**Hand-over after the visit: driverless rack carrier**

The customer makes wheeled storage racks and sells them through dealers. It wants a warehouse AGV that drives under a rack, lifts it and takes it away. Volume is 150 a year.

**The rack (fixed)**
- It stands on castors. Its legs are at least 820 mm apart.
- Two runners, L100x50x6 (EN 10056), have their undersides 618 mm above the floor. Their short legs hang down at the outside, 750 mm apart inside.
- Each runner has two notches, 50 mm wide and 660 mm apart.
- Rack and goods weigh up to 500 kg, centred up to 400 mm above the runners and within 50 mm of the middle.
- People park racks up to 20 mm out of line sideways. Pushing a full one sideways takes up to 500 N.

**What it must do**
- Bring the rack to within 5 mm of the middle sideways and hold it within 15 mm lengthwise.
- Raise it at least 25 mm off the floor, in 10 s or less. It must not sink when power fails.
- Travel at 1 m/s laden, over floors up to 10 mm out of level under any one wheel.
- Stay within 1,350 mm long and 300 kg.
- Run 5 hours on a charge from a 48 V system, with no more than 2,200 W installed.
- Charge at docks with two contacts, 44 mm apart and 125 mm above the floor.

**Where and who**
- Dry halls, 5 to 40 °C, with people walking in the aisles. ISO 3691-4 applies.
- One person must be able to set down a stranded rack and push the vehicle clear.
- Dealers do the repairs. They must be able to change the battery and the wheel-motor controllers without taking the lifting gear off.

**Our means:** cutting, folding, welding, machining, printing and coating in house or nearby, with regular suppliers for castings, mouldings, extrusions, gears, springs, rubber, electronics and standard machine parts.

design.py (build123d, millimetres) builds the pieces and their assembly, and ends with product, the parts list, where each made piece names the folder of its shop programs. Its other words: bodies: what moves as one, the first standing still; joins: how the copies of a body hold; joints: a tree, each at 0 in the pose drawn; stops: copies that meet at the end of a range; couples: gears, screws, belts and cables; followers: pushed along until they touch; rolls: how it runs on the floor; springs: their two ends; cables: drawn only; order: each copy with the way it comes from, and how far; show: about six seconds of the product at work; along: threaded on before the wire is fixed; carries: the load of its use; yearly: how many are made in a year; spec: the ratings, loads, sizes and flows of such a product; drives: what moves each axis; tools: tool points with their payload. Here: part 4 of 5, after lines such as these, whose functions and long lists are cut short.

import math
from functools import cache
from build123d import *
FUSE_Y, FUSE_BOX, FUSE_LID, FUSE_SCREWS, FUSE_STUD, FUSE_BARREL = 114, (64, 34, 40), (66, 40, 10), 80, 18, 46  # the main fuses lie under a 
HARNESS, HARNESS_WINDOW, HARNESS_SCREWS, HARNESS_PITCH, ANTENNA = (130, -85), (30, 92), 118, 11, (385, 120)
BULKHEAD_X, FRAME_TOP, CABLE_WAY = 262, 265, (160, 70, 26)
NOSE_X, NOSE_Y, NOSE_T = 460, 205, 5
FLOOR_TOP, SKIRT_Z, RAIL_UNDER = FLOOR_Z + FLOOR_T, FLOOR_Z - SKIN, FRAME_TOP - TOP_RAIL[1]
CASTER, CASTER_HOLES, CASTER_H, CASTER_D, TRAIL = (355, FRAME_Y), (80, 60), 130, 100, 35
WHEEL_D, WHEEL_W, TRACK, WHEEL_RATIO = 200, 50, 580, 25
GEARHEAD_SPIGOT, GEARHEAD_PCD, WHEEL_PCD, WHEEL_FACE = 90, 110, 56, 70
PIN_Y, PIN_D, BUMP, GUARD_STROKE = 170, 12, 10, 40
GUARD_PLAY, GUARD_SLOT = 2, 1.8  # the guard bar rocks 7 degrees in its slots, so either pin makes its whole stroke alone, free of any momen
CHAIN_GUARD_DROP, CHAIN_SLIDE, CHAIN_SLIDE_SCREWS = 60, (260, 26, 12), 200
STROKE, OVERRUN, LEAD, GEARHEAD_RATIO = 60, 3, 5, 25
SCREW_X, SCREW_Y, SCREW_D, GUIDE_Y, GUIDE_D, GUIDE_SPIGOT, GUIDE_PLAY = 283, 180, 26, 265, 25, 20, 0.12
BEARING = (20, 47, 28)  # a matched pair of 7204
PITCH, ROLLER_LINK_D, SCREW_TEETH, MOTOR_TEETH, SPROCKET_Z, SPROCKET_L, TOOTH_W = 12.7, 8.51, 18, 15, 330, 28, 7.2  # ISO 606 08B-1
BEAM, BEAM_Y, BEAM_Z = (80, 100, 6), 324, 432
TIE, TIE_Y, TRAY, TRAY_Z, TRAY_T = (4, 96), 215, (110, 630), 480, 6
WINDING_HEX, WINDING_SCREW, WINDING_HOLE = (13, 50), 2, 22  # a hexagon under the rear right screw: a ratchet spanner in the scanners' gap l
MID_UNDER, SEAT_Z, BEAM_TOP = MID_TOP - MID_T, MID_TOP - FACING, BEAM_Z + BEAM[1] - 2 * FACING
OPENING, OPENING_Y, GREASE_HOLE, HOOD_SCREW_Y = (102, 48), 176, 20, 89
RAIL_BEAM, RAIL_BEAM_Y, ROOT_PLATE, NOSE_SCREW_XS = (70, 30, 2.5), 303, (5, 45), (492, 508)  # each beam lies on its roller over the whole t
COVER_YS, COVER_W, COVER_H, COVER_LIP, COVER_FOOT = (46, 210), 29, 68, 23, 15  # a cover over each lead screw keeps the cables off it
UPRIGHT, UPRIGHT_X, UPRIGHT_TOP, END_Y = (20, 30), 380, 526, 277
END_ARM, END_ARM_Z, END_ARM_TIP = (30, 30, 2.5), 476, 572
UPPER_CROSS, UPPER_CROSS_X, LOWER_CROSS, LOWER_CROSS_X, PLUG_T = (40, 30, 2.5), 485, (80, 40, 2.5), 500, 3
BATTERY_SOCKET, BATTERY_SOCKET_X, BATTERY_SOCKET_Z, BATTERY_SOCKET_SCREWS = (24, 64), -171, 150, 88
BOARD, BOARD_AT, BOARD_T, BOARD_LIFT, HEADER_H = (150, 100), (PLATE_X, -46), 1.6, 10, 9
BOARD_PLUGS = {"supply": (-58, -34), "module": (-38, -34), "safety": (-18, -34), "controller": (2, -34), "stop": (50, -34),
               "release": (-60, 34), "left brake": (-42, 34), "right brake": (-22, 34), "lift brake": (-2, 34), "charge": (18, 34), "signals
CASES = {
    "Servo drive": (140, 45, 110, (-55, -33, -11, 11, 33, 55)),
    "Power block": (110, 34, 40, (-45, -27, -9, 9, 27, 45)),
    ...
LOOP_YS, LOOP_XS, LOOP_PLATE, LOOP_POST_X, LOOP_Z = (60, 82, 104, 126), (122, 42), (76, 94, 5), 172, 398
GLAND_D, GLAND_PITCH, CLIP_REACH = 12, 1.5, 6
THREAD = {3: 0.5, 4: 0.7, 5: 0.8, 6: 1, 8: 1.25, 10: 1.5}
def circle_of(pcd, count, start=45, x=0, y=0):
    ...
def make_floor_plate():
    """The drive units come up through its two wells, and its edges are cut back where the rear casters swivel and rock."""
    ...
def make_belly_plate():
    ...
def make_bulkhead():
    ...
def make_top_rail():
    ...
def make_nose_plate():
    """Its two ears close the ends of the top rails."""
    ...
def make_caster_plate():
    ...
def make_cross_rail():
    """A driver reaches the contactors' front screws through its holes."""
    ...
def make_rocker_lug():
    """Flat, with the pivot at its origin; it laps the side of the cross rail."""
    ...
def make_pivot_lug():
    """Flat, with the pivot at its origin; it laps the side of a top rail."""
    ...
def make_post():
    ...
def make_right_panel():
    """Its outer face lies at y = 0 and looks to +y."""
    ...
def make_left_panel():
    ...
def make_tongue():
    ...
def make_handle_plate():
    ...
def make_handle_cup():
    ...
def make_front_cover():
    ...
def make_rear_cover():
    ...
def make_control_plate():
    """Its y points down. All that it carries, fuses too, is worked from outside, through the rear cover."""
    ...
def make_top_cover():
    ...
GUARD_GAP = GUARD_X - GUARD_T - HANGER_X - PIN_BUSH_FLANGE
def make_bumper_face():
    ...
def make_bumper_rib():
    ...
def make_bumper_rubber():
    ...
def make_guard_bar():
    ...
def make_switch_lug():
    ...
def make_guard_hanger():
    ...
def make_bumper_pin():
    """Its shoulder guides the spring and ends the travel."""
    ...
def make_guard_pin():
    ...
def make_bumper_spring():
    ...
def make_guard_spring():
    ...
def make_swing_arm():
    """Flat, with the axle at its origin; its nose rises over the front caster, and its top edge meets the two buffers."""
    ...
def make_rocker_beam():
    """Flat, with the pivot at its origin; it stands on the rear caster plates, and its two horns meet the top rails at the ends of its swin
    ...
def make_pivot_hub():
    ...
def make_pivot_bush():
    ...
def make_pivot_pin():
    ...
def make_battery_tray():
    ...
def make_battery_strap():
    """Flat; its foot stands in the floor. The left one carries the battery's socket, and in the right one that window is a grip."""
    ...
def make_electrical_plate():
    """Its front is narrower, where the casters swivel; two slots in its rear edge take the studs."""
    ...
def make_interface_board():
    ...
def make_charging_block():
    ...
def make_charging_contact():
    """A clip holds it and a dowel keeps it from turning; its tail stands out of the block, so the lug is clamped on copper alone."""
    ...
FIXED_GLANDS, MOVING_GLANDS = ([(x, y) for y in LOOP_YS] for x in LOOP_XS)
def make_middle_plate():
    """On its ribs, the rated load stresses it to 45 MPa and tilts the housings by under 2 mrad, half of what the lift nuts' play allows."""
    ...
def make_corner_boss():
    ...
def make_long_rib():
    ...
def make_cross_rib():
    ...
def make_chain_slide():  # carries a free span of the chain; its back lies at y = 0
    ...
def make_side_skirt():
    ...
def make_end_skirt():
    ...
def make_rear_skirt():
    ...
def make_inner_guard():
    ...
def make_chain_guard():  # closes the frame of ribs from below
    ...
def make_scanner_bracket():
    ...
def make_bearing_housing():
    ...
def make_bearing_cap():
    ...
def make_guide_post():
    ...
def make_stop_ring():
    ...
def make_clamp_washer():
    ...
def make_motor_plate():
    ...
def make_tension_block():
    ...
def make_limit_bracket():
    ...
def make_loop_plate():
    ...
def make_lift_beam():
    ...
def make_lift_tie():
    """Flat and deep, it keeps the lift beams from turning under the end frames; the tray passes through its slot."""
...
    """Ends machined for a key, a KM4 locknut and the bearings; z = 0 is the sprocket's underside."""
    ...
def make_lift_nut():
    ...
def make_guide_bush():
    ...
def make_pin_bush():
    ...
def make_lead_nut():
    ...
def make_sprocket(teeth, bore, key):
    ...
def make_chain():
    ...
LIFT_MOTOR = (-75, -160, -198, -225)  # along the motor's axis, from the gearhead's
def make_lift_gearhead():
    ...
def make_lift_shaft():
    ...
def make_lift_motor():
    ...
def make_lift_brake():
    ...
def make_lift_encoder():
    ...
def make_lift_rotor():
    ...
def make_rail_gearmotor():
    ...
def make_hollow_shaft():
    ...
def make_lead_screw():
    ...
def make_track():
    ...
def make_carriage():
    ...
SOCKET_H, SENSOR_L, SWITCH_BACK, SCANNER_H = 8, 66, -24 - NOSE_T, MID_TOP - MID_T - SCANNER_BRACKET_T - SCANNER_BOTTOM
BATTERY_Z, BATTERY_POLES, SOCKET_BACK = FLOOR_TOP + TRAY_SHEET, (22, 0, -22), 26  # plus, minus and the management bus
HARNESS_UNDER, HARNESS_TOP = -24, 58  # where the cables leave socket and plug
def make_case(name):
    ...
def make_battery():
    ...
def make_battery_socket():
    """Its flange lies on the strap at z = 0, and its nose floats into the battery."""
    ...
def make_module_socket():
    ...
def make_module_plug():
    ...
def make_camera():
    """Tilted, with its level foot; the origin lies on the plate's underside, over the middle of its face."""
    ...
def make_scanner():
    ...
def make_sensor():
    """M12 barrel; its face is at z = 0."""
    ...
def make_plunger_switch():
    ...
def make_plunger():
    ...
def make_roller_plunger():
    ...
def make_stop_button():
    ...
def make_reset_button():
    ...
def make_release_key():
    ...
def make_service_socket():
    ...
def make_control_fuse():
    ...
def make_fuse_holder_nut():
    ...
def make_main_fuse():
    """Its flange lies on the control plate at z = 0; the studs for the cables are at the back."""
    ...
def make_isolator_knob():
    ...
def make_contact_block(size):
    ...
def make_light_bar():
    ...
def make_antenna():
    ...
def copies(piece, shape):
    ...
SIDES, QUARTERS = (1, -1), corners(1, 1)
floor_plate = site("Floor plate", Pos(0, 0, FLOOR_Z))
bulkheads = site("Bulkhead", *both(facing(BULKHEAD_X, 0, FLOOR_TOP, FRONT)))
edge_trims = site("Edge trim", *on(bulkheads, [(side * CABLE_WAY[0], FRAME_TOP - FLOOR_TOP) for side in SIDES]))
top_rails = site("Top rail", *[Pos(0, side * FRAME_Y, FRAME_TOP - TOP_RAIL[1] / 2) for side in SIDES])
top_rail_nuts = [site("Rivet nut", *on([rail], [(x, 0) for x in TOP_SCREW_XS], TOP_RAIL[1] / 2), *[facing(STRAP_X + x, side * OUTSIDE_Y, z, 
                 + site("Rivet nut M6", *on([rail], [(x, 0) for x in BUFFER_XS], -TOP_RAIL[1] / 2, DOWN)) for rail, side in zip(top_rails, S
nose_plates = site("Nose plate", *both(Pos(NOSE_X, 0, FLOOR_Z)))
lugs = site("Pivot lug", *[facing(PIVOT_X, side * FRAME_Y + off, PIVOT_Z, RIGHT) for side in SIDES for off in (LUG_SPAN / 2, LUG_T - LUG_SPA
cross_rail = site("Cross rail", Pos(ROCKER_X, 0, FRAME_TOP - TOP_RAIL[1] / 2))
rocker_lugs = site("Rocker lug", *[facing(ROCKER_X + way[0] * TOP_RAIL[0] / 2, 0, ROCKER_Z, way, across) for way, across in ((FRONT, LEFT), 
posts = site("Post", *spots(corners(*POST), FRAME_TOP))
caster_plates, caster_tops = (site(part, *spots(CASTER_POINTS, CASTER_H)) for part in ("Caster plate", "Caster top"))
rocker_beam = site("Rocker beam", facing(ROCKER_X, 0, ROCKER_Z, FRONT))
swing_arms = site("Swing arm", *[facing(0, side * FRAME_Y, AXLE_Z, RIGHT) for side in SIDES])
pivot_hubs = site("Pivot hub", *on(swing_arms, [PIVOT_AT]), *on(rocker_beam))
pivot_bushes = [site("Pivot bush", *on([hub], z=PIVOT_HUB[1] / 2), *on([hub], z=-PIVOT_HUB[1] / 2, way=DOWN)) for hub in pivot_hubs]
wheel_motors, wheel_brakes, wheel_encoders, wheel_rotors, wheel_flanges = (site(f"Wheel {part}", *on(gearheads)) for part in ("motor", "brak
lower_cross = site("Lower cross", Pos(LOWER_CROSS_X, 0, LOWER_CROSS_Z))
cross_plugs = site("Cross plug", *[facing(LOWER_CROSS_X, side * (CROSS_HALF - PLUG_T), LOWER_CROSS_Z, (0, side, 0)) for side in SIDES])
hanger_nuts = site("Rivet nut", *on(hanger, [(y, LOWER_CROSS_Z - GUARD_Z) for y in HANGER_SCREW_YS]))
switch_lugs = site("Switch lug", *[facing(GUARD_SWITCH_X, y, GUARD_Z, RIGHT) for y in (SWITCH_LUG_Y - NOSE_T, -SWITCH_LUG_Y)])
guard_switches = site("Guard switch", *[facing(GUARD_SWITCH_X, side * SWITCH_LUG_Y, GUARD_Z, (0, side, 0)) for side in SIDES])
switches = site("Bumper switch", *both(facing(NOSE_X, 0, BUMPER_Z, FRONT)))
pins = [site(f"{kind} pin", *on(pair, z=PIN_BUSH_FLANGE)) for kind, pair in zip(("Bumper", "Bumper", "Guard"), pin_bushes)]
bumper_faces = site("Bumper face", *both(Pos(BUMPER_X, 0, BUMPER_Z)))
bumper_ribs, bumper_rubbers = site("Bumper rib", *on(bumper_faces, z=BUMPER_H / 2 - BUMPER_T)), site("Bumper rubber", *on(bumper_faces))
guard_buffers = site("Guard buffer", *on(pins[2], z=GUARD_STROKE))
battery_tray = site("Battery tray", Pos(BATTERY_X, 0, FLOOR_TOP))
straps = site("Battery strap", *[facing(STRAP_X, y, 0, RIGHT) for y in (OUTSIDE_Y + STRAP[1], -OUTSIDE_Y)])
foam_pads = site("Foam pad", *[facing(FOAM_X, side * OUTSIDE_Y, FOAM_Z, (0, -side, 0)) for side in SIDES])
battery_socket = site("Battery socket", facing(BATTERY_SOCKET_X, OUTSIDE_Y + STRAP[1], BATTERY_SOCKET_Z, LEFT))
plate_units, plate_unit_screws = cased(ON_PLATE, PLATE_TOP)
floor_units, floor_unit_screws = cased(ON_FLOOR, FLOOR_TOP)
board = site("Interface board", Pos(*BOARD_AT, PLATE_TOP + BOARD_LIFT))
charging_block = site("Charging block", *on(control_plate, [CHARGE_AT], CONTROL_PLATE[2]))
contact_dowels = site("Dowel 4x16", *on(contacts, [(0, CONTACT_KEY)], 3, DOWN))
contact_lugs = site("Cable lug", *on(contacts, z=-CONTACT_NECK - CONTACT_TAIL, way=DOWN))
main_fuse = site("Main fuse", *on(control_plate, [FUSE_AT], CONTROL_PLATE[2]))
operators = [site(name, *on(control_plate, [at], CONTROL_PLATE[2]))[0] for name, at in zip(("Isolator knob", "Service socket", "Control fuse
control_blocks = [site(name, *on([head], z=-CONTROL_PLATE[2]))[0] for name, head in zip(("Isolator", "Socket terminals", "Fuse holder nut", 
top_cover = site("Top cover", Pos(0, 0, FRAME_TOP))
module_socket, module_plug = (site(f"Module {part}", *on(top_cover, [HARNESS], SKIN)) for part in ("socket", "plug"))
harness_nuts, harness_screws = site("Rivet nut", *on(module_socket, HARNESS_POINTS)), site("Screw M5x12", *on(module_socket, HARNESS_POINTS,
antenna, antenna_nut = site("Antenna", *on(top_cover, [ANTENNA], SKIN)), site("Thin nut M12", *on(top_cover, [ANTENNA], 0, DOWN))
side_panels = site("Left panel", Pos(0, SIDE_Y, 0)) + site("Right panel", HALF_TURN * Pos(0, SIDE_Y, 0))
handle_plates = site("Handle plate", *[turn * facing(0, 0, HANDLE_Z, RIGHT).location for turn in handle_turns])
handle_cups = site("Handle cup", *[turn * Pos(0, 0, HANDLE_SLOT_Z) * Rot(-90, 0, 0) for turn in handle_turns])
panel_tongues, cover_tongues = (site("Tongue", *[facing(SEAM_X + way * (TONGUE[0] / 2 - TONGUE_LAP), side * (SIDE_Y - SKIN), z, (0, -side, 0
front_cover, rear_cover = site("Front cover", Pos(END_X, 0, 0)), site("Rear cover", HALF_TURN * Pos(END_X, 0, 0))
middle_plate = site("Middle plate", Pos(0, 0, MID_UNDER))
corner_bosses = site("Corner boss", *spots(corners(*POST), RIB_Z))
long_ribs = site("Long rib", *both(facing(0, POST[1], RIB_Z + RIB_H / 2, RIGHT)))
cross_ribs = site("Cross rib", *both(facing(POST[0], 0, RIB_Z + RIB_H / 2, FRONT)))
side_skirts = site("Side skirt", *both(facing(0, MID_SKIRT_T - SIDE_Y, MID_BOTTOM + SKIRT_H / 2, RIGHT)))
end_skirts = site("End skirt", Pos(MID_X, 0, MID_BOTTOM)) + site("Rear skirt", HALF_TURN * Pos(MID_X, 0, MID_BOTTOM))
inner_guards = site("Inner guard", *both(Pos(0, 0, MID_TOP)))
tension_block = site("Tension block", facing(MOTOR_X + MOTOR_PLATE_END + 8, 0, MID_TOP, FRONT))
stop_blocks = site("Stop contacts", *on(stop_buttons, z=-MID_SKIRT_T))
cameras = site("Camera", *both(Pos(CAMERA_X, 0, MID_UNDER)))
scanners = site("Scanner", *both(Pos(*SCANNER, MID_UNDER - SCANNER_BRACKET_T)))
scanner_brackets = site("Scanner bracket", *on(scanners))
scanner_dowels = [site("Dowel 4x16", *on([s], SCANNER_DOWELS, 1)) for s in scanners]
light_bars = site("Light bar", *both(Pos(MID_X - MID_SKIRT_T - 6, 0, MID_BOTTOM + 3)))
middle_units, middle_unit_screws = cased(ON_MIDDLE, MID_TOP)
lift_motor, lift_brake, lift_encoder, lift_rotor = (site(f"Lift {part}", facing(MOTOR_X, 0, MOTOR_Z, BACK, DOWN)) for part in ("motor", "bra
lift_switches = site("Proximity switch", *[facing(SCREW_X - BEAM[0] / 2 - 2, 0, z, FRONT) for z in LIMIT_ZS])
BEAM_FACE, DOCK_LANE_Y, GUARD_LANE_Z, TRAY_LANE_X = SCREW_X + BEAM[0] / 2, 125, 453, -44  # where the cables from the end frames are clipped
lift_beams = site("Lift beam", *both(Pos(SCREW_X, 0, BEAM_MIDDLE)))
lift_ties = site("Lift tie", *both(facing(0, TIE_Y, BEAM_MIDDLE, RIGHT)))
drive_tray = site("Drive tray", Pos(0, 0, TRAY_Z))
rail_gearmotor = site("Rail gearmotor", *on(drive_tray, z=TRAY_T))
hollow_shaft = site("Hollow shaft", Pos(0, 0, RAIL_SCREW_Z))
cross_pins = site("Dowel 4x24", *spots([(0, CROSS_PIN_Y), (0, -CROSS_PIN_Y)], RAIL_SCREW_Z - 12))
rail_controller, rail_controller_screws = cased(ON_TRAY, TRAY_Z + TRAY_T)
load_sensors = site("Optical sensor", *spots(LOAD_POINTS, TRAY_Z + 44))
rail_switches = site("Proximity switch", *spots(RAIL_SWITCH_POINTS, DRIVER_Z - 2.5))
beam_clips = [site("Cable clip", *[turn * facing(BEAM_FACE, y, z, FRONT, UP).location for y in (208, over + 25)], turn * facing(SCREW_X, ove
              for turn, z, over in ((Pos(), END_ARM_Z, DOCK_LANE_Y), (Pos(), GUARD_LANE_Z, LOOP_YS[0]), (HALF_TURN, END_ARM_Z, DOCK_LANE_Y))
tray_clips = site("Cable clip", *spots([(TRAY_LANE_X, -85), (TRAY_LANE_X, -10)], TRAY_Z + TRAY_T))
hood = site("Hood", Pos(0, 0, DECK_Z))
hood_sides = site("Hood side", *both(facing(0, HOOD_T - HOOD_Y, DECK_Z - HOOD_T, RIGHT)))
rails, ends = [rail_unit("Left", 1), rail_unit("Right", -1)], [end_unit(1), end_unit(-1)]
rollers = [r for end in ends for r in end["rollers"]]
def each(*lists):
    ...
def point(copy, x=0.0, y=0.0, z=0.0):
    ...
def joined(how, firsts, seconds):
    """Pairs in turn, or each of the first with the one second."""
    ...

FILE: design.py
# Screws and nuts that have no jam nut or lock of their own are set with medium threadlocker, and the cross pins with retaining compound.
# MIG fillets on the frames and TIG seams on the hood; ribs, skirts, tray and bumpers are stitched, handles and tongues spot-welded, all listed as seams
JOINS = each(
    joined("weld", bulkheads + lugs[1:3] + nose_plates + battery_tray, floor_plate), *[joined("weld", top_rails, [wall]) for wall in bulkheads + nose_plates],
    joined("weld", lugs, [rail for rail in top_rails for _ in SIDES]), joined("weld", posts, [top_rails[y < 0] for _, y in QUARTERS]),
    joined("weld", top_rails + rocker_lugs, cross_rail), joined("weld", caster_plates, swing_arms + 2 * rocker_beam), joined("weld", pivot_hubs, swing_arms + rocker_beam),
    joined("weld", handle_plates, side_panels), joined("weld", handle_cups, handle_plates), joined("weld", panel_tongues, side_panels), joined("weld", cover_tongues, front_cover),
    joined("weld", bumper_ribs, bumper_faces), joined("glue", bumper_rubbers, bumper_faces), joined("press", guard_buffers, pins[2]), joined("weld", switch_lugs, lower_cross),
    joined("weld", corner_bosses + long_ribs + cross_ribs + side_skirts + end_skirts + inner_guards + tension_block, middle_plate), joined("glue", light_bars, end_skirts),
    joined("weld", corner_bosses, [long_ribs[y < 0] for _, y in QUARTERS]), joined("weld", corner_bosses, [cross_ribs[x < 0] for x, _ in QUARTERS]),
    *[joined("weld", lift_ties, [beam]) for beam in lift_beams], joined("weld", lift_ties, drive_tray), joined("weld", hood_sides, hood),
    *[joined("weld", u["bosses"], [beam]) + joined("glue", u["feet"], u["uprights"]) for u, beam in zip(ends, lift_beams)],
    *[joined("press", pair, [hub]) for pair, hub in zip(pivot_bushes, pivot_hubs)], joined("press", contact_dowels, charging_block),
    *[joined("press", pair, [bracket]) for pair, bracket in zip(scanner_dowels, scanner_brackets)], joined("press", cross_pins, hollow_shaft),
    *[joined("weld", u["roots"], u["beams"]) + joined("weld", u["shutter"], u["bracket"]) + joined("press", u["plug"], u["beams"][1:]) for u in rails],
    *[joined("weld", u["arms"], u["uprights"]) + joined("weld", u["arms"], u["upper"]) + joined("press", u["arm plugs"], u["arms"]) for u in ends],
    joined("weld", lower_cross, ends[0]["upper"]), joined("press", cross_plugs, lower_cross),
    *[joined("press", u["outer"], u["roller"]) for u in rollers],
    *[joined("crimp", nuts, [rail]) for nuts, rail in zip(top_rail_nuts, top_rails)], joined("crimp", hanger_nuts, lower_cross), joined("crimp", harness_nuts, top_cover),
    *[joined("crimp", u["rivet nuts"][2 * i:2 * i + 2], [beam]) for u in rails for i, beam in enumerate(u["beams"])],
    *[joined("crimp", r["rivet nuts"], [arm]) for u in ends for r, arm in zip(u["rollers"], u["arms"])],
    joined("clamp", edge_trims, [wall for wall in bulkheads for _ in SIDES]), joined("clamp", module_plug, module_socket),
    joined("glue", foam_pads, straps), joined("glue", each(*beam_clips[:2]), lift_beams[:1]), joined("glue", beam_clips[2], lift_beams[1:]), joined("glue", tray_clips, drive_tray),
)

# ---------------------------------------------------------------- cables
# 48 V, 100 A peak: battery socket -> 80 A fuse -> isolator -> contactors 1 and 2 in series -> power block -> three servo drives (10 mm2, branches 4 mm2); back by the minus bar.
#   The block's fourth way, fused at 7.5 A, feeds the rail controller through the module's plug: 2.5 A at the rail motor's rating, 4 A at its peak (1.5 mm2).
# 48 V, 20 A: charging contacts -> contactor 3 -> 30 A fuse -> battery; the contacts are dead until the interface board closes it.
#   The service socket goes straight to that fuse, so a hand charger wakes a flat pack.
# 24 V, 6.5 A of the converter's 12.5: isolator -> 10 A control fuse -> converter -> interface board, whose resettable fuses feed the vehicle controller (1.2 A, with radio and gyro),
#   the safety controller (1.5 A, with the drives' logic), the coils (1.6 A), and the module (2.2 A: sensor hub, safety gateway and the rail controller's logic).
# CANopen: vehicle controller -> left, lift and right drive -> module plug -> sensor hub -> rail controller.
#   The hub has the lights and the upper lift switch; the rail controller has its motor and encoder, and the rail switches, load sensors and dock sensors.
# Each servo has a motor and an encoder cable to its drive, and a brake cable to its transistor on the interface board.
#   Each drive has a line of its own to the safety controller, with 24 V for its logic, two torque-off channels and its safe speed output.
# The safety gateway takes both scanners, both cameras, both stop buttons, the guard bar's switches, the lower lift switch and the rail drive's torque-off. It has a safe link
#   to the safety controller, and sends the scans by Ethernet to the vehicle controller, which finds its place, the rack's legs and the charger from them.
# The rail drive has torque only while the lower lift switch is made, and the lift rises only with the rails spread, so they never move under a rack's weight.
# A field that is broken ramps the drives down and then takes their torque off; they start again when it clears. A stop button, bumper or the guard bar also drops
#   contactors 1 and 2 and the board's two force-guided brake relays, all four read back, and only the reset button lets it start again.
# The cameras watch the floor under the scanners' plane, ahead and astern. Where the fields are shortened the safe speed is 0.25 m/s behind the guard bar, which trips at 6 mm
#   and stops the laden vehicle in 29 more, and 0.08 m/s, which stops within the low bumpers' stroke, wherever the floor isn't watched and in reverse onto the charger.
# Brake release, 24 V, 1.3 A: a hand pack in the service socket's two small pins -> release key -> interface board -> all three brakes. Nothing on board feeds this line, so no
#   short or welded contact in it can hold the brakes open, and it works with the vehicle dead. The key stays turned, so one person can wind the lift down and push the vehicle;
#   its other contact, and any voltage on the line, go to the safety controller, which then takes the drives' torque off.
# The looms are tied to the frame every 150 and beside each plug; only the glands and clips that keep them from the lift's and the rails' screws are drawn

RED, DARK, ORANGE, GREEN, SIGNAL = "red rubber", "black rubber", "orange rubber", "green rubber", "grey rubber"
TRUNK_Z = FRAME_TOP - 14
PASS_Z, PASS_XS = RAIL_UNDER - 5, (-364, -300)  # cables from the rear are tied under the cross rail, clear of the rocker beam, and rise ahead of it


def cable(d, finish, path, body="frame", to=None):
    """Straight runs along the path, with bends of 3.5 diameters. Where it passes to another body, its middle hangs free."""
    path = [Vector(p) for p in path]
    ways = [(b - a).normalized() for a, b in zip(path, path[1:])]
    through = [(path[0], ways[0])]
    for corner, before, after in zip(path[1:], ways, ways[1:]):
        reach = 3.5 * d * math.tan(math.radians(before.get_angle(after)) / 2)
        through += [(corner - before * reach, before), (corner + after * reach, after)]
    through.append((path[-1], ways[-1]))
    first = len(through) // 2 if to else len(through)
    return {"d": d, "finish": finish, "through": [[body if k < first else to, [round(v, 1) for v in p], [round(v, 3) for v in way]] for k, (p, way) in enumerate(through)]}


def loop(k, d, finish, before, after):
    """A cable that comes down through its fixed gland and goes up through its moving one. It hangs in a free U between two legs, which stand level at half the stroke."""
    fixed = cable(d, finish, [*before, at_z(FIXED_GLANDS[k], before[-1][2]), at_z(FIXED_GLANDS[k], LOOP_Z)])
    moving = cable(d, finish, [at_z(MOVING_GLANDS[k], LOOP_Z - STROKE / 2), at_z(MOVING_GLANDS[k], after[0][2]), *after], "lift")
    return {**fixed, "through": fixed["through"] + moving["through"]}


def socket(copy, k, side=0):
    _, _, high, sockets = CASES[copy.rpartition("-")[0]]
    return point(copy, sockets[k], 4 * side, high + SOCKET_H)


def plug(name):
    return point(board[0], *BOARD_PLUGS[name], BOARD_T + HEADER_H)


def motor_socket(copy, lengths, k, size):
    return point(copy, 0, size / 2 + 12, (lengths[k] + lengths[k + 1]) / 2)


def battery_pole(k):
    return point(battery_socket[0], -BATTERY_SOCKET[0] / 2 - 4, -BATTERY_POLES[k], SOCKET_BACK / 2 + 2)


def at_z(p, z):
    return (p[0], p[1], z)


def arch(a, z, b, *via):
    """Upright from a to height z, across by way of the given x, y, and upright to b."""
    return [a, at_z(a, z), *[(x, y, z) for x, y in via], at_z(b, z), b]


def lead(copy, z, out, x=0.0, y=0.0):
    """A lead that leaves a copy along its z."""
    return [point(copy, x, y, z), point(copy, x, y, z + out)]


def lead_side(copy, at, out):
    """A lead that leaves a copy along its y."""
    x, y, z = at
    return [point(copy, x, y, z), point(copy, x, y + out, z)]


def to_lift_motor(k, start):
    x, _, z = lift_sockets[k]
    return [start, at_z(start, z), (x, start[1], z), lift_sockets[k]]


def lug_lead(k, out):
    return lead(contact_lugs[k], LUG_BARREL, out, 0, LUG_REACH)


def fuse_lead(k, out, side=0):
    """The fuse box's studs, from right to left: main way, charging way, battery."""
    return lead(main_fuse[0], -FUSE_BOX[2], -out, (k - 1) * FUSE_STUD, 5 * side)


def trunk(start, lane, z, end):
    """From the end of start to a lane over the battery, forward along it, and across at height z to end."""
    x, _, high = start[-1]
    return [*start, (x, lane, high), (x, lane, TRUNK_Z), (end[0], lane, TRUNK_Z), (end[0], lane, z), at_z(end, z), end]


def rear_trunk(start, lane, z, end):
    """A trunk that begins behind the cross rail."""
    x, _, high = start[-1]
    return [*start, (x, lane, high), (PASS_XS[0], lane, PASS_Z), *trunk([(PASS_XS[1], lane, PASS_Z)], lane, z, end)[1:]]


def rise(p, z):
    return [p, at_z(p, z)]


def harness(k, z):
    """One of the eight ways through the module's connector, from left to right."""
    return point(module_socket[0], 0, (3.5 - k) * HARNESS_PITCH, z)


def across(start, *path):
    """Goes on level from the end of start, by way of the given x, y, and then along the last path."""
    high = start[-1][2]
    return [*start, *[(x, y, high) for x, y in path[:-1]], at_z(path[-1][0], high), *path[-1]]


def up_to(x, y, z, end):
    """Rises at x, y to height z, and comes down on a socket."""
    return [(x, y, z), at_z(end, z), end]


def round_beam(end, z, over):
    """In by the hood's slot at height z, along the lift beam's outer face, and over its top."""
    x, top = BEAM_FACE + CLIP_REACH, BEAM_TOP + CLIP_REACH
    return [(end * u, end * v, w) for u, v, w in ((x, SLOT_Y, z), (x, over, z), (x, over, top), (SCREW_X - BEAM[0], over, top))]


def dock_lead(k):
    end, start = SIDES[k], lead(ends[k]["sensor"][0], -SENSOR_L, -16)
    return [*start, (start[-1][0], end * SLOT_Y, END_ARM_Z), *round_beam(end, END_ARM_Z, DOCK_LANE_Y)]


def tray_lane(side, y0, y1):
    return [(TRAY_LANE_X + 2.5 * side, y, TRAY_Z + TRAY_T + CLIP_REACH) for y in (y0, y1)]


converter, minus_bar, contactor_1, contactor_2, contactor_3, gyro = floor_units
left_drive, right_drive, lift_drive, power_block, controller, safety, radio = plate_units
(isolator, service_block, _, reset_block, release_block), control_fuse = control_blocks, operators[2]
(sensor_hub, gateway), rail_box = middle_units, rail_controller[0]
lift_sockets = [motor_socket(lift_motor[0], LIFT_MOTOR, k, size) for k, size in enumerate((60, 60, 56))]
left_sockets, right_sockets = ([motor_socket(motor, WHEEL_MOTOR, k, size) for k, size in enumerate((80, 80, 72))] for motor in wheel_motors)
below, above = ([harness(k, z) for k in range(8)] for z in (HARNESS_UNDER, HARNESS_TOP))
POLE_Y, SLOT_Y, OVER_COVER = battery_pole(0)[1], END_Y - UPRIGHT[1] / 2 - 5, TRAY_Z + TRAY_T + COVER_H + 5
GUARD_LANE = [*round_beam(1, GUARD_LANE_Z, LOOP_YS[0])[::-1], (455, SLOT_Y, GUARD_LANE_Z), (455, 70, GUARD_LANE_Z)]

CABLES = [
    # 48 V
    cable(7, RED, [battery_pole(0), (-276, POLE_Y, battery_pole(0)[2]), (-280, 190, battery_pole(0)[2]), *fuse_lead(2, 140)[::-1]]),
    cable(7, DARK, across([battery_pole(1)], (-276, POLE_Y), [socket(minus_bar, 3)])),
    cable(7, RED, [*lead(isolator, -42, -26, -16, 14), *fuse_lead(0, 32)[::-1]]),
    cable(7, RED, across(lead(isolator, -42, -17, -16, -14), [socket(contactor_1, 1)])),
    cable(7, RED, arch(socket(contactor_1, 2), 141, socket(contactor_2, 2))),
    cable(7, RED, [*rise(socket(contactor_2, 1), 124), (-386, 30, 160), (-386, 30, 242), (-386, 115, 242), (-386, 158, PASS_Z), (PASS_XS[1], 158, PASS_Z), (-286, 158, TRUNK_Z),
                   *up_to(101, 158, TRUNK_Z, socket(power_block, 1))]),
    cable(7, DARK, arch(socket(minus_bar, 2), TRUNK_Z, socket(power_block, 0), (-300, 150), (74, 150))),
    cable(10, ORANGE, arch(socket(power_block, 5), 200, socket(left_drive, 2))),
    cable(10, ORANGE, arch(socket(power_block, 2), 200, socket(right_drive, 2))),
    cable(7, ORANGE, arch(socket(power_block, 3), 187, socket(lift_drive, 2))),
    cable(5, RED, across(lug_lead(0, 13), up_to(-419, -16, 174, socket(contactor_3, 0)))),
    cable(5, DARK, across([*lug_lead(1, 13), (-345, -8, 118)], [socket(minus_bar, 0, -1)])),
    cable(5, RED, [*rise(socket(contactor_3, 2), 136), (-351, 10, 129), *fuse_lead(1, 74, 1)[::-1]]),
    cable(5, RED, [*lead(service_block, -42, -28, 9, 9), *fuse_lead(1, 19, -1)[::-1]]),
    cable(5, DARK, across(lead(service_block, -42, -38, 9, -9), [socket(minus_bar, 1, -1)])),
    cable(3, RED, [*lead(isolator, -42, -20, 16, -20), (-396, 80, 228), *lead(control_fuse, -FUSE_BARREL, -24, 4, -5)[::-1]]),
    cable(3, RED, [*lead(control_fuse, -FUSE_BARREL, -34, -5, 4), *up_to(-384, -26, 118, socket(converter, 1, 1))]),
    cable(3, DARK, arch(socket(minus_bar, 1, 1), 105, socket(converter, 1, -1), (-327, 29))),
    # 24 V and signals in the base
    cable(6, RED, trunk(rise(socket(converter, 0), 173), -151, 197, plug("supply"))),
    cable(4, SIGNAL, trunk([battery_pole(2), (-274, POLE_Y, battery_pole(2)[2])], -134, 215, socket(controller, 0))),
    cable(4, SIGNAL, rear_trunk(rise(socket(contactor_1, 0, -1), 174), -178, 215, socket(safety, 0, -1))),
    cable(4, SIGNAL, trunk([*rise(socket(contactor_2, 0), 134), (-285, -70, 112)], -157, 192, socket(safety, 1, -1))),
    cable(4, SIGNAL, rear_trunk(rise(socket(contactor_3, 1), 164), -139, 192, plug("charge"))),
    cable(4, SIGNAL, rear_trunk(lead(reset_block, -42, -34), -162, 189, socket(safety, 2, -1))),
    cable(4, SIGNAL, rear_trunk(lead(release_block, -42, -28, 8, 8), -168, 178, socket(safety, 4, -1))),
    cable(4, SIGNAL, rear_trunk(lead(release_block, -42, -39, 8, -8), -145, 223, plug("release"))),
    cable(4, RED, [*lead(service_block, -42, -14, -9, -9), (-399, -57, 232), *lead(release_block, -42, -20, -8, -8)[::-1]]),
    cable(4, SIGNAL, rear_trunk([*lead(switches[1], SWITCH_BACK, -16), (-415, -50, 110)], -173, 200, socket(safety, 3, -1))),
    cable(4, SIGNAL, [point(switches[0], z=SWITCH_BACK), *arch(point(switches[0], z=SWITCH_BACK - 16), 178, socket(safety, 6, 1))]),
    cable(5, RED, arch(plug("safety"), 180, socket(safety, 0, 1))),
    cable(5, SIGNAL, arch(plug("stop"), 180, socket(safety, 1, 1))),
    cable(5, RED, arch(plug("controller"), 125, socket(controller, 1))),
    cable(6, SIGNAL, arch(plug("signals"), 129, socket(controller, 2))),
    cable(5, SIGNAL, arch(socket(controller, 3), 140, socket(radio, 0))),
    cable(4, SIGNAL, arch(socket(controller, 4), 177, socket(safety, 6, -1))),
    cable(4, DARK, arch(socket(radio, 1), 161, point(antenna[0], z=-10))),
    cable(4, SIGNAL, arch(socket(gyro, 0), 122, socket(controller, 5), (80, 8), (256, 8))),
    # The bus, and each drive's line to the safety controller
    cable(4, SIGNAL, arch(socket(controller, 7), 184, socket(left_drive, 4))),
    cable(4, SIGNAL, arch(socket(left_drive, 3), 177, socket(lift_drive, 3))),
    cable(4, SIGNAL, arch(socket(lift_drive, 4), 175, socket(right_drive, 4))),
    cable(5, SIGNAL, arch(socket(right_drive, 5), 203, socket(safety, 5, -1), (258, -127))),
    cable(5, SIGNAL, arch(socket(lift_drive, 5), 180, socket(safety, 3, 1))),
    cable(5, SIGNAL, arch(socket(left_drive, 5), 180, socket(safety, 4, 1))),
    # Wheel motors, in loops that follow the rockers
    cable(10, ORANGE, arch(socket(left_drive, 0), 212, left_sockets[0]), to="left arm"),
    cable(10, ORANGE, arch(socket(right_drive, 0), 200, right_sockets[0]), to="right arm"),
    cable(4, SIGNAL, arch(plug("left brake"), 197, left_sockets[1]), to="left arm"),
    cable(4, SIGNAL, arch(plug("right brake"), 190, right_sockets[1]), to="right arm"),
    cable(5, GREEN, arch(socket(left_drive, 1), 190, left_sockets[2]), to="left arm"),
    cable(5, GREEN, arch(socket(right_drive, 1), 204, right_sockets[2]), to="right arm"),
    # Up to the module's socket: 48 V, Ethernet, safe link, lift encoder, brake and motor, 24 V, bus
    cable(5, ORANGE, arch(socket(power_block, 4), 179, below[0])),
    cable(5, GREEN, arch(socket(controller, 6), 162, below[1])),
    cable(5, SIGNAL, arch(socket(safety, 2, 1), 211, below[2])),
    cable(5, GREEN, arch(socket(lift_drive, 1), 179, below[3], (83, 7))),
    cable(4, SIGNAL, arch(plug("lift brake"), 174, below[4])),

    cable(7, ORANGE, arch(socket(lift_drive, 0), 209, below[5], (84, -82))),
    cable(6, RED, [*rise(plug("module"), 81), *rise(below[6], 224)[::-1]]),
    cable(4, SIGNAL, arch(socket(right_drive, 3), 213, below[7])),
    # On from its plug, in the same order; the 48 V goes straight to its loop
    cable(5, GREEN, arch(above[1], 415, socket(gateway, 0, 1))),
    cable(5, SIGNAL, arch(above[2], 415, socket(gateway, 0, -1))),
    cable(5, GREEN, to_lift_motor(2, above[3])),
    cable(4, SIGNAL, to_lift_motor(1, above[4])),
    cable(7, ORANGE, to_lift_motor(0, above[5])),
    cable(6, RED, arch(above[6], 419, socket(sensor_hub, 5))),
    cable(4, SIGNAL, arch(above[7], 412, socket(sensor_hub, 4))),
    # Middle frame: what stands at its ends is wired round the outside of the ribs, clear of the chain
    cable(5, RED, arch(socket(sensor_hub, 6), 425, socket(gateway, 1, -1), (209, -10))),
    cable(5, DARK, across(lead_side(scanners[0], (10, 39, -34), 44), (366, -162), (366, 267), up_to(211, 267, 415, socket(gateway, 8, 1)))),
    cable(5, DARK, across(lead_side(scanners[1], (10, 39, -34), 27), (-366, 228), (-366, 267), up_to(112, 283, 414, socket(gateway, 4)))),
    cable(5, DARK, across([point(cameras[0], -24, 38, -19)], (377, 38), (377, 273), up_to(207, 273, 422, socket(gateway, 7)))),
    cable(5, DARK, across([point(cameras[1], -24, -38, -19)], (-373, 38), (-373, 269), up_to(112, 290, 417, socket(gateway, 5)))),
    cable(4, DARK, across(lead(stop_blocks[0], -42, -10), up_to(217, 292, 414, socket(gateway, 8, -1)))),
    cable(4, DARK, across(lead(stop_blocks[1], -42, -48, 0, 5), (-373, 269), up_to(160, 275, 412, socket(gateway, 6)))),
    cable(4, DARK, across([point(light_bars[0], -6, -130, 5)], (366, -130), (366, -262), up_to(216, -262, 412, socket(sensor_hub, 0)))),
    cable(4, DARK, across([point(light_bars[1], -6, 130, 5)], (-370, -130), (-370, -263), up_to(105, -263, 412, socket(sensor_hub, 1)))),
    cable(4, DARK, across(lead(lift_switches[0], -SENSOR_L, -18), (160, 40), [socket(gateway, 1, 1)])),
    cable(4, DARK, across(lead(lift_switches[1], -SENSOR_L, -25), (171, -37), [socket(sensor_hub, 3)])),
    # The four loops to the lift: the guard bar's switches, and the rail controller's 48 V, its 24 V and bus, and its torque-off
    loop(0, 4, DARK, rise(socket(gateway, 2), 450), [*GUARD_LANE, *lead(guard_switches[0], SWITCH_BACK, -35, -15)[::-1]]),
    loop(1, 5, ORANGE, [*rise(above[0], 451), (125, 54, 451)], rise(socket(rail_box, 1, -1), OVER_COVER)[::-1]),
    loop(2, 6, DARK, [*rise(socket(sensor_hub, 2), 454), (147, 44, 456)], rise(socket(rail_box, 3, -1), OVER_COVER)[::-1]),
    loop(3, 4, DARK, rise(socket(gateway, 3), 447), rise(socket(rail_box, 4, -1), OVER_COVER)[::-1]),
    # On the lift
    cable(4, DARK, [point(guard_switches[0], 12, 0, SWITCH_BACK), point(guard_switches[1], 12, 0, SWITCH_BACK)], "lift"),
    cable(5, RED, [point(rail_gearmotor[0], 150, 0, 28), point(rail_gearmotor[0], 170, 0, 28), (170, 0, OVER_COVER), *up_to(66, 67, OVER_COVER, socket(rail_box, 0, -1))], "lift"),
    cable(4, DARK, across(lead(load_sensors[0], -SENSOR_L, -16), up_to(-68, 150, 532, socket(rail_box, 3, 1))), "lift"),
    cable(4, DARK, across(lead(load_sensors[1], -SENSOR_L, -16), [(-70, -OPENING_Y, 492), *tray_lane(-1, -115, 15), (-62, 51, 520), *up_to(-68, 59, 534, socket(rail_box, 1, 1))]), "lift"),
    cable(4, DARK, across(lead(rail_switches[0], -SENSOR_L, -16), up_to(-75, 170, 540, socket(rail_box, 4, 1))), "lift"),
    cable(4, DARK, across(lead(rail_switches[1], -SENSOR_L, -16), up_to(-62, 180, 533, socket(rail_box, 5, 1))), "lift"),
    cable(4, DARK, [*dock_lead(0), *up_to(120, 149, OVER_COVER, socket(rail_box, 5, -1))], "lift"),
    cable(4, DARK, [*dock_lead(1), (-80, -DOCK_LANE_Y, BEAM_TOP + CLIP_REACH), *tray_lane(1, -112, 25), *up_to(TRAY_LANE_X + 2.5, 25, 530, socket(rail_box, 0, 1))], "lift"),
]

# ---------------------------------------------------------------- materials and bought units

S235, S355, DC01, C45, FREE_CUTTING = "mild steel S235", "structural steel S355", "steel DC01", "steel C45", "free-cutting steel 11SMnPb30"
STAINLESS, ALUMINIUM, SHEET_ALUMINIUM, ACETAL = "stainless steel 303", "aluminium 6061-T6", "aluminium 5052-H32", "acetal (POM)"
YELLOW, BLACK, GREY, BLACKED, ZINC, POLISHED, TREAD = "#e6c21e paint", "#161618 paint", "dark grey paint", "blackened steel", "zinc steel", "stainless steel", "#8a3a22 plastic"
WHEEL_DRIVE = "AGV wheel drive: servo motor 48 V 750 W 3000 rpm with 24 V brake of 2.4 N m and encoder, on a planetary gearbox 25:1"
LIFT_DRIVE = "servo motor 48 V 400 W 3000 rpm with 24 V brake and absolute encoder, on a right-angle planetary gearbox 25:1"
RAIL_DRIVE = "DC worm gear motor 48 V 90 W 150 rpm with encoder and cross-drilled hollow shaft 12"
WHEEL, CASTER_UNIT = "drive wheel 200 x 50, polyurethane on cast iron", "swivel castor 100 mm, 300 kg"
LIFT_SCREW, SCREW_BEARING = "lead screw Tr26x5 with bronze flange nut, ends machined", "angular-contact ball bearings 7204, sealed matched pair 20 x 47 x 28"
RIGHT_HAND, LEFT_HAND = (f"lead screw Tr16x4 {hand} hand with bronze flange nut, end turned and cross-drilled" for hand in ("right", "left"))
SWITCH = "plunger limit switch 2 NC 24 V 3 A with return spring, 2 mm pretravel, 10 mm overtravel"
ROLLER_SWITCH = "roller plunger limit switch 2 NC 24 V 3 A with return spring, 2 mm pretravel, 4 mm overtravel"
CENTRE = [(0, 0)]


def made(folder, material, finish):
    return {"folder": folder, "material": material, "finish": finish}


def threads(d, points, z0, z1, pitch=None, male=False):
    return [{"male": male, "d": d, "pitch": pitch or THREAD[d], "from": [x, y, z0], "to": [x, y, z1]} for x, y in points]


def bought(name, grams, finish, material="steel", tapped_at=()):
    return {"bought": name, "grams": grams, "finish": finish, "material": material, **({"threads": tapped_at} if tapped_at else {})}


if __name__ == "__main__":
    assembly = Compound(children=[
        *copies("Floor plate", make_floor_plate()),  # Floor plate
        *copies("Belly plate", make_belly_plate()),  # Belly plate
        *copies("Bulkhead", make_bulkhead()),  # Bulkhead
        *copies("Top rail", make_top_rail()),  # Top rail
        *copies("Nose plate", make_nose_plate()),  # Nose plate
        *copies("Caster plate", make_caster_plate()),  # Caster plate
        *copies("Cross rail", make_cross_rail()),  # Cross rail
        *copies("Pivot lug", make_pivot_lug()),  # Pivot lug
        *copies("Battery tray", make_battery_tray()),  # Battery tray
        *copies("Post", make_post()),  # Post
        *copies("Left panel", make_left_panel()),  # Left panel
        *copies("Right panel", make_right_panel()),  # Right panel
        *copies("Handle plate", make_handle_plate()),  # Handle plate
        *copies("Handle cup", make_handle_cup()),  # Handle cup
        *copies("Tongue", make_tongue()),  # Tongue
        *copies("Front cover", make_front_cover()),  # Front cover
        *copies("Rear cover", make_rear_cover()),  # Rear cover
        *copies("Control plate", make_control_plate()),  # Control plate
        *copies("Top cover", make_top_cover()),  # Top cover
        *copies("Bumper face", make_bumper_face()),  # Bumper face
        *copies("Bumper rib", make_bumper_rib()),  # Bumper rib
        *copies("Bumper rubber", make_bumper_rubber()),  # Bumper rubber
        *copies("Guard bar", make_guard_bar()),  # Guard bar
        *copies("Guard hanger", make_guard_hanger()),  # Guard hanger
        *copies("Switch lug", make_switch_lug()),  # Switch lug
        *copies("Bumper pin", make_bumper_pin()),  # Bumper pin
        *copies("Guard pin", make_guard_pin()),  # Guard pin
        *copies("Bumper spring", make_bumper_spring()),  # Bumper spring
        *copies("Guard spring", make_guard_spring()),  # Guard spring
        *copies("Swing arm", make_swing_arm()),  # Swing arm
        *copies("Pivot hub", make_pivot_hub()),  # Pivot hub
        *copies("Pivot bush", make_pivot_bush()),  # Pivot bush
        *copies("Pivot pin", make_pivot_pin()),  # Pivot pin
        *copies("Battery strap", make_battery_strap()),  # Battery strap
        *copies("Electrical plate", make_electrical_plate()),  # Electrical plate
        *copies("Interface board", make_interface_board()),  # Interface board
        *copies("Charging block", make_charging_block()),  # Charging block
        *copies("Charging contact", make_charging_contact()),  # Charging contact
        *copies("Middle plate", make_middle_plate()),  # Middle plate
        *copies("Corner boss", make_corner_boss()),  # Corner boss
        *copies("Long rib", make_long_rib()),  # Long rib
        *copies("Cross rib", make_cross_rib()),  # Cross rib
        *copies("Side skirt", make_side_skirt()),  # Side skirt
        *copies("End skirt", make_end_skirt()),  # End skirt
        *copies("Rear skirt", make_rear_skirt()),  # Rear skirt
        *copies("Inner guard", make_inner_guard()),  # Inner guard
        *copies("Tension block", make_tension_block()),  # Tension block
        *copies("Chain guard", make_chain_guard()),  # Chain guard
        *copies("Chain slide", make_chain_slide()),  # Chain slide
        *copies("Scanner bracket", make_scanner_bracket()),  # Scanner bracket
        *copies("Bearing housing", make_bearing_housing()),  # Bearing housing
        *copies("Bearing cap", make_bearing_cap()),  # Bearing cap
        *copies("Guide post", make_guide_post()),  # Guide post
        *copies("Stop ring", make_stop_ring()),  # Stop ring
        *copies("Clamp washer", make_clamp_washer()),  # Clamp washer
        *copies("Motor plate", make_motor_plate()),  # Motor plate
        *copies("Limit bracket", make_limit_bracket()),  # Limit bracket
        *copies("Loop plate", make_loop_plate()),  # Loop plate
        *copies("Lift beam", make_lift_beam()),  # Lift beam
        *copies("Lift tie", make_lift_tie()),  # Lift tie
        *copies("End boss", make_end_boss()),  # End boss
        *copies("Drive tray", make_drive_tray()),  # Drive tray
        *copies("Screw cover", make_screw_cover()),  # Screw cover
        *copies("Hood", make_hood()),  # Hood
        *copies("Hood side", make_hood_side()),  # Hood side
        *copies("Left rail", make_left_rail()),  # Left rail
        *copies("Right rail", make_right_rail()),  # Right rail
        *copies("End pad", make_end_pad()),  # End pad
        *copies("Mid plate", make_mid_plate()),  # Mid plate
        *copies("Rack pin", make_rack_pin()),  # Rack pin
        *copies("Front beam", make_front_beam()),  # Front beam
        *copies("Rear beam", make_rear_beam()),  # Rear beam
        *copies("Root plate", make_root_plate()),  # Root plate
        *copies("Nose block", make_nose_block()),  # Nose block
        *copies("Riser", make_riser()),  # Riser
        *copies("Nut bracket", make_nut_bracket()),  # Nut bracket
        *copies("Deck shutter", make_deck_shutter()),  # Deck shutter
        *copies("Upright", make_upright()),  # Upright
        *copies("End arm", make_end_arm()),  # End arm
        *copies("Upper cross", make_upper_cross()),  # Upper cross
        *copies("Lower cross", make_lower_cross()),  # Lower cross
        *copies("Roller bracket", make_roller_bracket()),  # Roller bracket
        *copies("Roller", make_roller()),  # Roller
        *copies("Roller axle", make_roller_axle()),  # Roller axle
        *copies("Rocker beam", make_rocker_beam()),  # Rocker beam
        *copies("Rocker lug", make_rocker_lug()),  # Rocker lug
        *copies("Caster top", make_caster_top()),  # Caster top
        *copies("Caster fork", make_caster_fork()),  # Caster fork
        *copies("Caster wheel", make_tyre(CASTER_D, 32, 12.1)),  # Caster wheel
        *copies("Wheel gearhead", make_wheel_gearhead()),  # Wheel gearhead
        *copies("Wheel flange", make_wheel_flange()),  # Wheel flange
        *copies("Wheel motor", make_wheel_motor()),  # Wheel motor
        *copies("Wheel brake", make_wheel_brake()),  # Wheel brake
        *copies("Wheel encoder", make_wheel_encoder()),  # Wheel encoder
        *copies("Wheel rotor", make_wheel_rotor()),  # Wheel rotor
        *copies("Wheel hub", make_wheel_hub()),  # Wheel hub
        *copies("Tyre", make_tyre(WHEEL_D, WHEEL_W, 170)),  # Tyre
        *copies("Buffer", make_buffer()),  # Buffer
        *copies("Guard buffer", make_ring(PIN_D - 0.4, 16, GUARD_GAP - GUARD_PLAY - GUARD_STROKE)),  # Guard buffer
        *copies("Pivot clip", make_clip(12, 23, 1.3, 10)),  # Pivot clip
        *copies("Pin bush", make_pin_bush()),  # Pin bush
        *copies("Bumper switch", make_plunger_switch()),  # Bumper switch
        *copies("Plunger", make_plunger()),  # Plunger
        *copies("Guard switch", make_plunger_switch()),  # Guard switch
        *copies("Roller plunger", make_roller_plunger()),  # Roller plunger
        *copies("Battery", make_battery()),  # Battery
        *copies("Battery socket", make_battery_socket()),  # Battery socket
        *copies("Module socket", make_module_socket()),  # Module socket
        *copies("Module plug", make_module_plug()),  # Module plug
        *copies("Servo drive", make_case("Servo drive")),  # Servo drive
        *copies("Power block", make_case("Power block")),  # Power block
        *copies("Main fuse", make_main_fuse()),  # Main fuse
        *copies("Minus bar", make_case("Minus bar")),  # Minus bar
        *copies("Control fuse", make_control_fuse()),  # Control fuse
        *copies("Fuse holder nut", make_fuse_holder_nut()),  # Fuse holder nut
        *copies("Contactor", make_case("Contactor")),  # Contactor
        *copies("Converter", make_case("Converter")),  # Converter
        *copies("Vehicle controller", make_case("Vehicle controller")),  # Vehicle controller
        *copies("Safety controller", make_case("Safety controller")),  # Safety controller
        *copies("Radio", make_case("Radio")),  # Radio
        *copies("Gyro", make_case("Gyro")),  # Gyro
        *copies("Sensor hub", make_case("Sensor hub")),  # Sensor hub
        *copies("Safety gateway", make_case("Safety gateway")),  # Safety gateway
        *copies("Rail controller", make_case("Rail controller")),  # Rail controller
        *copies("Antenna", make_antenna()),  # Antenna
        *copies("Stop button", make_stop_button()),  # Stop button
        *copies("Stop contacts", make_contact_block(36)),  # Stop contacts
        *copies("Reset button", make_reset_button()),  # Reset button
        *copies("Reset contacts", make_contact_block(36)),  # Reset contacts
        *copies("Release key", make_release_key()),  # Release key
        *copies("Release contacts", make_contact_block(36)),  # Release contacts
        *copies("Service socket", make_service_socket()),  # Service socket
        *copies("Socket terminals", make_contact_block(36)),  # Socket terminals
        *copies("Edge trim", make_edge_trim()),  # Edge trim
        *copies("Cable clip", make_cable_clip()),  # Cable clip
        *copies("Cable gland", make_cable_gland()),  # Cable gland
        *copies("Foam pad", make_foam_pad()),  # Foam pad
        *copies("Foam foot", make_foam_foot()),  # Foam foot
        *copies("Rivet nut", make_rivet_nut(5)),  # Rivet nut
        *copies("Rivet nut M6", make_rivet_nut(6)),  # Rivet nut M6
        *copies("Flanged screw", make_button_screw(6, 12, 13.6)),  # Flanged screw
        *copies("Shoulder screw", make_shoulder_screw()),  # Shoulder screw
        *copies("Roller spacer", make_ring(10.2, 14, 4)),  # Roller spacer
        *copies("Isolator knob", make_isolator_knob()),  # Isolator knob
        *copies("Isolator", make_contact_block(56)),  # Isolator
        *copies("Scanner", make_scanner()),  # Scanner
        *copies("Camera", make_camera()),  # Camera
        *copies("Light bar", make_light_bar()),  # Light bar
        *copies("Proximity switch", make_sensor()),  # Proximity switch
        *copies("Optical sensor", make_sensor()),  # Optical sensor
        *copies("Lift screw", make_lift_screw()),  # Lift screw
        *copies("Lift nut", make_lift_nut()),  # Lift nut
        *copies("Screw bearing outer", make_ring(32, *BEARING[1:])),  # Screw bearing outer
        *copies("Screw bearing inner", make_ring(BEARING[0], 31.9, BEARING[2])),  # Screw bearing inner
        *copies("Locknut", make_locknut()),  # Locknut
        *copies("Key", make_key()),  # Key
        *copies("Screw sprocket", make_sprocket(SCREW_TEETH, 17, 5)),  # Screw sprocket
        *copies("Motor sprocket", make_sprocket(MOTOR_TEETH, 19, 6)),  # Motor sprocket
        *copies("Chain", make_chain()),  # Chain
        *copies("Guide bush", make_guide_bush()),  # Guide bush
        *copies("Lift gearhead", make_lift_gearhead()),  # Lift gearhead
        *copies("Lift shaft", make_lift_shaft()),  # Lift shaft
        *copies("Lift motor", make_lift_motor()),  # Lift motor
        *copies("Lift brake", make_lift_brake()),  # Lift brake
        *copies("Lift encoder", make_lift_encoder()),  # Lift encoder
        *copies("Lift rotor", make_lift_rotor()),  # Lift rotor
        *copies("Rail gearmotor", make_rail_gearmotor()),  # Rail gearmotor
        *copies("Hollow shaft", make_hollow_shaft()),  # Hollow shaft
        *copies("Left lead screw", make_lead_screw()),  # Left lead screw
        *copies("Left lead nut", make_lead_nut()),  # Left lead nut
        *copies("Right lead screw", make_lead_screw()),  # Right lead screw
        *copies("Right lead nut", make_lead_nut()),  # Right lead nut
        *copies("Track", make_track()),  # Track
        *copies("Carriage", make_carriage()),  # Carriage
        *copies("Hex spacer", make_standoff(6, 10, HOOD_SPACER, 8)),  # Hex spacer
        *copies("Long spacer", make_standoff(6, 10, CHAIN_GUARD_DROP, 8)),  # Long spacer
        *copies("Winding hex", make_standoff(8, *WINDING_HEX, 14)),  # Winding hex
        *copies("Board spacer", make_standoff(3, 5.5, BOARD_LIFT, 6)),  # Board spacer
        *copies("Beam plug", make_tube_plug(RAIL_BEAM)),  # Beam plug
        *copies("Arm plug", make_tube_plug(END_ARM)),  # Arm plug
        *copies("Cross plug", make_tube_plug(LOWER_CROSS)),  # Cross plug
        *copies("Roller bearing outer", make_ring(15.3, *ROLLER_BEARING[1:])),  # Roller bearing outer
        *copies("Roller bearing inner", make_ring(ROLLER_BEARING[0], 15.1, ROLLER_BEARING[2])),  # Roller bearing inner
        *copies("Wide washer M8", make_ring(8.4, 24, 2)),  # Wide washer M8
        *copies("Cable lug", make_cable_lug()),  # Cable lug
        *copies("Spring washer M6", make_ring(6.4, 12, 1.6)),  # Spring washer M6
        *copies("Washer M6", make_ring(6.4, 12, 1.6)),  # Washer M6
        *copies("Washer M8", make_ring(8.4, 16, 1.6)),  # Washer M8
        *copies("Pin clip", make_clip(10, 20, 1.2, 8.3)),  # Pin clip
        *copies("Thin nut M12", make_nut(12, 18, 6)),  # Thin nut M12
        *copies("Dowel 4x16", make_dowel(4, 16)),  # Dowel 4x16
        *copies("Dowel 4x24", make_dowel(4, 24)),  # Dowel 4x24
        *copies("Black screw M5x6", make_button_screw(5, 6)),  # Black screw M5x6
        *copies("Black screw M5x16", make_button_screw(5, 16)),  # Black screw M5x16
        *copies("Black screw M6x12", make_button_screw(6, 12)),  # Black screw M6x12
        *copies("Button screw M5x16", make_button_screw(5, 16)),  # Button screw M5x16
        *copies("Cover screw M5x8", make_button_screw(5, 8)),  # Cover screw M5x8
        *copies("Cover screw M5x12", make_button_screw(5, 12)),  # Cover screw M5x12
        *copies("Cover screw M6x12", make_button_screw(6, 12)),  # Cover screw M6x12
        *copies("Screw M3x6", make_cap_screw(3, 6)),  # Screw M3x6
        *copies("Screw M4x8", make_cap_screw(4, 8)),  # Screw M4x8
        *copies("Screw M4x10", make_cap_screw(4, 10)),  # Screw M4x10
        *copies("Screw M4x12", make_cap_screw(4, 12)),  # Screw M4x12
        *copies("Screw M4x16", make_cap_screw(4, 16)),  # Screw M4x16
        *copies("Screw M5x8", make_cap_screw(5, 8)),  # Screw M5x8
        *copies("Screw M5x10", make_cap_screw(5, 10)),  # Screw M5x10
        *copies("Screw M5x12", make_cap_screw(5, 12)),  # Screw M5x12
        *copies("Screw M5x14", make_cap_screw(5, 14)),  # Screw M5x14
        *copies("Screw M5x16", make_cap_screw(5, 16)),  # Screw M5x16
        *copies("Screw M5x18", make_cap_screw(5, 18)),  # Screw M5x18
        *copies("Screw M5x20", make_cap_screw(5, 20)),  # Screw M5x20
        *copies("Screw M6x10", make_cap_screw(6, 10)),  # Screw M6x10
        *copies("Screw M6x12", make_cap_screw(6, 12)),  # Screw M6x12
        *copies("Screw M6x16", make_cap_screw(6, 16)),  # Screw M6x16
        *copies("Screw M6x18", make_cap_screw(6, 18)),  # Screw M6x18
        *copies("Screw M6x30", make_cap_screw(6, 30)),  # Screw M6x30
        *copies("Screw M8x16", make_cap_screw(8, 16)),  # Screw M8x16
        *copies("Screw M8x20", make_cap_screw(8, 20)),  # Screw M8x20
        *copies("Screw M8x25", make_cap_screw(8, 25)),  # Screw M8x25
        *copies("Screw M8x35", make_cap_screw(8, 35)),  # Screw M8x35
        *copies("Screw M10x25", make_cap_screw(10, 25)),  # Screw M10x25
        *copies("Screw M10x80", make_cap_screw(10, 80)),  # Screw M10x80
        *copies("Sunk screw M5x20", make_sunk_screw(5, 20)),  # Sunk screw M5x20
        *copies("Sunk screw M5x25", make_sunk_screw(5, 25)),  # Sunk screw M5x25
        *copies("Sunk screw M6x16", make_sunk_screw(6, 16)),  # Sunk screw M6x16
        *copies("Sunk screw M8x20", make_sunk_screw(8, 20)),  # Sunk screw M8x20
    ])

product = {
    "name": "Two-tier lifting AGV",
    "yearly": 150,
    "pieces": {
        "Floor plate": made("floor_plate", S235, GREY),
        "Belly plate": made("belly_plate", SHEET_ALUMINIUM, "aluminium"),
        "Bulkhead": made("bulkhead", S235, GREY),
        "Top rail": made("top_rail", S235, GREY),
        "Nose plate": made("nose_plate", S235, GREY),
        "Caster plate": made("caster_plate", S235, GREY),
        "Cross rail": made("cross_rail", S235, GREY),
        "Pivot lug": made("pivot_lug", S355, GREY),
        "Battery tray": made("battery_tray", DC01, GREY),
        "Post": made("post", S355, GREY),
        "Left panel": made("left_panel", DC01, YELLOW),
        "Right panel": made("right_panel", DC01, YELLOW),
        "Handle plate": made("handle_plate", DC01, YELLOW),
        "Handle cup": made("handle_cup", DC01, YELLOW),
        "Tongue": made("tongue", DC01, YELLOW),
        "Front cover": made("front_cover", DC01, YELLOW),
        "Rear cover": made("rear_cover", DC01, YELLOW),
        "Control plate": made("control_plate", S235, BLACK),
        "Top cover": made("top_cover", SHEET_ALUMINIUM, YELLOW),
        "Bumper face": made("bumper_face", S235, BLACK),
        "Bumper rib": made("bumper_rib", S235, BLACK),
        "Bumper rubber": made("bumper_rubber", "rubber EPDM", "black rubber"),
        "Guard bar": made("guard_bar", S355, BLACK),
        "Guard hanger": made("guard_hanger", S235, BLACK),
        "Switch lug": made("switch_lug", S235, BLACK),
        "Bumper pin": made("bumper_pin", STAINLESS, POLISHED),
        "Guard pin": made("guard_pin", STAINLESS, POLISHED),
        "Bumper spring": made("bumper_spring", "stainless steel 304", POLISHED),
        "Guard spring": made("guard_spring", "spring steel", ZINC),
        "Swing arm": made("swing_arm", S355, GREY),
        "Pivot hub": made("pivot_hub", S355, GREY),
        "Pivot bush": made("pivot_bush", "phosphor bronze", "bronze"),
        "Pivot pin": made("pivot_pin", "alloy steel 42CrMo4", BLACKED),
        "Battery strap": made("battery_strap", S235, ZINC),
        "Electrical plate": made("electrical_plate", ALUMINIUM, "aluminium"),
        "Interface board": made("interface_board", "FR4", "green plastic"),
        "Charging block": made("charging_block", ACETAL, "black plastic"),
        "Charging contact": made("charging_contact", "copper", "copper"),
        "Middle plate": made("middle_plate", S235, BLACK),
        "Corner boss": made("corner_boss", S235, BLACK),
        "Long rib": made("long_rib", S235, BLACK),
        "Cross rib": made("cross_rib", S235, BLACK),
        "Side skirt": made("side_skirt", S235, BLACK),
        "End skirt": made("end_skirt", S235, BLACK),
        "Rear skirt": made("rear_skirt", S235, BLACK),
        "Inner guard": made("inner_guard", S235, BLACK),
        "Tension block": made("tension_block", S235, BLACK),
        "Chain guard": made("chain_guard", SHEET_ALUMINIUM, BLACK),
        "Chain slide": made("chain_slide", ACETAL, "white plastic"),
        "Scanner bracket": made("scanner_bracket", ALUMINIUM, "aluminium"),
        "Bearing housing": made("bearing_housing", C45, BLACKED),
        "Bearing cap": made("bearing_cap", C45, BLACKED),
        "Guide post": made("guide_post", "hardened shaft steel", "chrome"),
        "Stop ring": made("stop_ring", S235, ZINC),
        "Clamp washer": made("clamp_washer", S235, ZINC),
        "Motor plate": made("motor_plate", S235, ZINC),
        "Limit bracket": made("limit_bracket", S235, ZINC),
        "Loop plate": made("loop_plate", S235, ZINC),
        "Lift beam": made("lift_beam", S235, GREY),
        "Lift tie": made("lift_tie", S235, GREY),
        "End boss": made("end_boss", S235, GREY),
        "Drive tray": made("drive_tray", S235, GREY),
        "Screw cover": made("screw_cover", DC01, BLACK),
        "Hood": made("hood", DC01, YELLOW),
        "Hood side": made("hood_side", DC01, YELLOW),
        "Left rail": made("left_rail", S355, BLACK),
        "Right rail": made("right_rail", S355, BLACK),
        "End pad": made("end_pad", S235, BLACK),
        "Mid plate": made("mid_plate", S235, BLACK),
        "Rack pin": made("rack_pin", FREE_CUTTING, BLACKED),
        "Front beam": made("front_beam", S235, BLACK),
        "Rear beam": made("rear_beam", S235, BLACK),
        "Root plate": made("root_plate", S235, BLACK),
        "Nose block": made("nose_block", ACETAL, "black plastic"),
        "Riser": made("riser", C45, BLACKED),
        "Nut bracket": made("nut_bracket", S235, BLACK),
        "Deck shutter": made("deck_shutter", S235, BLACK),
        "Upright": made("upright", S235, BLACK),
        "End arm": made("end_arm", S235, BLACK),
        "Upper cross": made("upper_cross", S235, BLACK),
        "Lower cross": made("lower_cross", S235, BLACK),
        "Roller bracket": made("roller_bracket", S235, BLACK),
        "Roller": made("roller", STAINLESS, POLISHED),
        "Roller axle": made("roller_axle", STAINLESS, POLISHED),
        "Rocker beam": made("rocker_beam", S355, GREY),
        "Rocker lug": made("rocker_lug", S355, GREY),
        "Caster top": bought(CASTER_UNIT, 700, ZINC),
        "Caster fork": bought(CASTER_UNIT, 500, ZINC),
        "Caster wheel": bought(CASTER_UNIT, 600, TREAD, "polyurethane"),
        "Wheel gearhead": bought(WHEEL_DRIVE, 3000, "steel", "steel", threads(8, circle_of(GEARHEAD_PCD, 6, 0), 0, -12)),
        "Wheel flange": bought(WHEEL_DRIVE, 1200, "steel", "steel", threads(8, circle_of(WHEEL_PCD, 6, 0), WHEEL_FACE, WHEEL_FACE - 13)),
        "Wheel motor": bought(WHEEL_DRIVE, 1900, BLACK, "aluminium"),
        "Wheel brake": bought(WHEEL_DRIVE, 700, "aluminium", "aluminium"),
        "Wheel encoder": bought(WHEEL_DRIVE, 200, "black plastic", "plastic"),
        "Wheel rotor": bought(WHEEL_DRIVE, 900, "steel"),
        "Wheel hub": bought(WHEEL, 2600, GREY, "cast iron"),
        "Tyre": bought(WHEEL, 520, TREAD, "polyurethane"),
        "Buffer": bought("rubber buffer 30 x 40 with M6 stud", 40, "black rubber", "rubber", threads(6, CENTRE, 0, -12, male=True)),
        "Guard buffer": bought("polyurethane buffer sleeve 11.6 x 16, cut to length", 3, "black rubber", "rubber"),
        "Pivot clip": {"bought": "DIN6799 12"},
        "Pin bush": bought("flanged plain slide bush 12 x 21 x 30, polymer liner", 40, "aluminium", "aluminium"),
        "Bumper switch": bought(SWITCH, 55, "black plastic", "plastic", threads(12, CENTRE, -NOSE_T, 18, 1, True)),
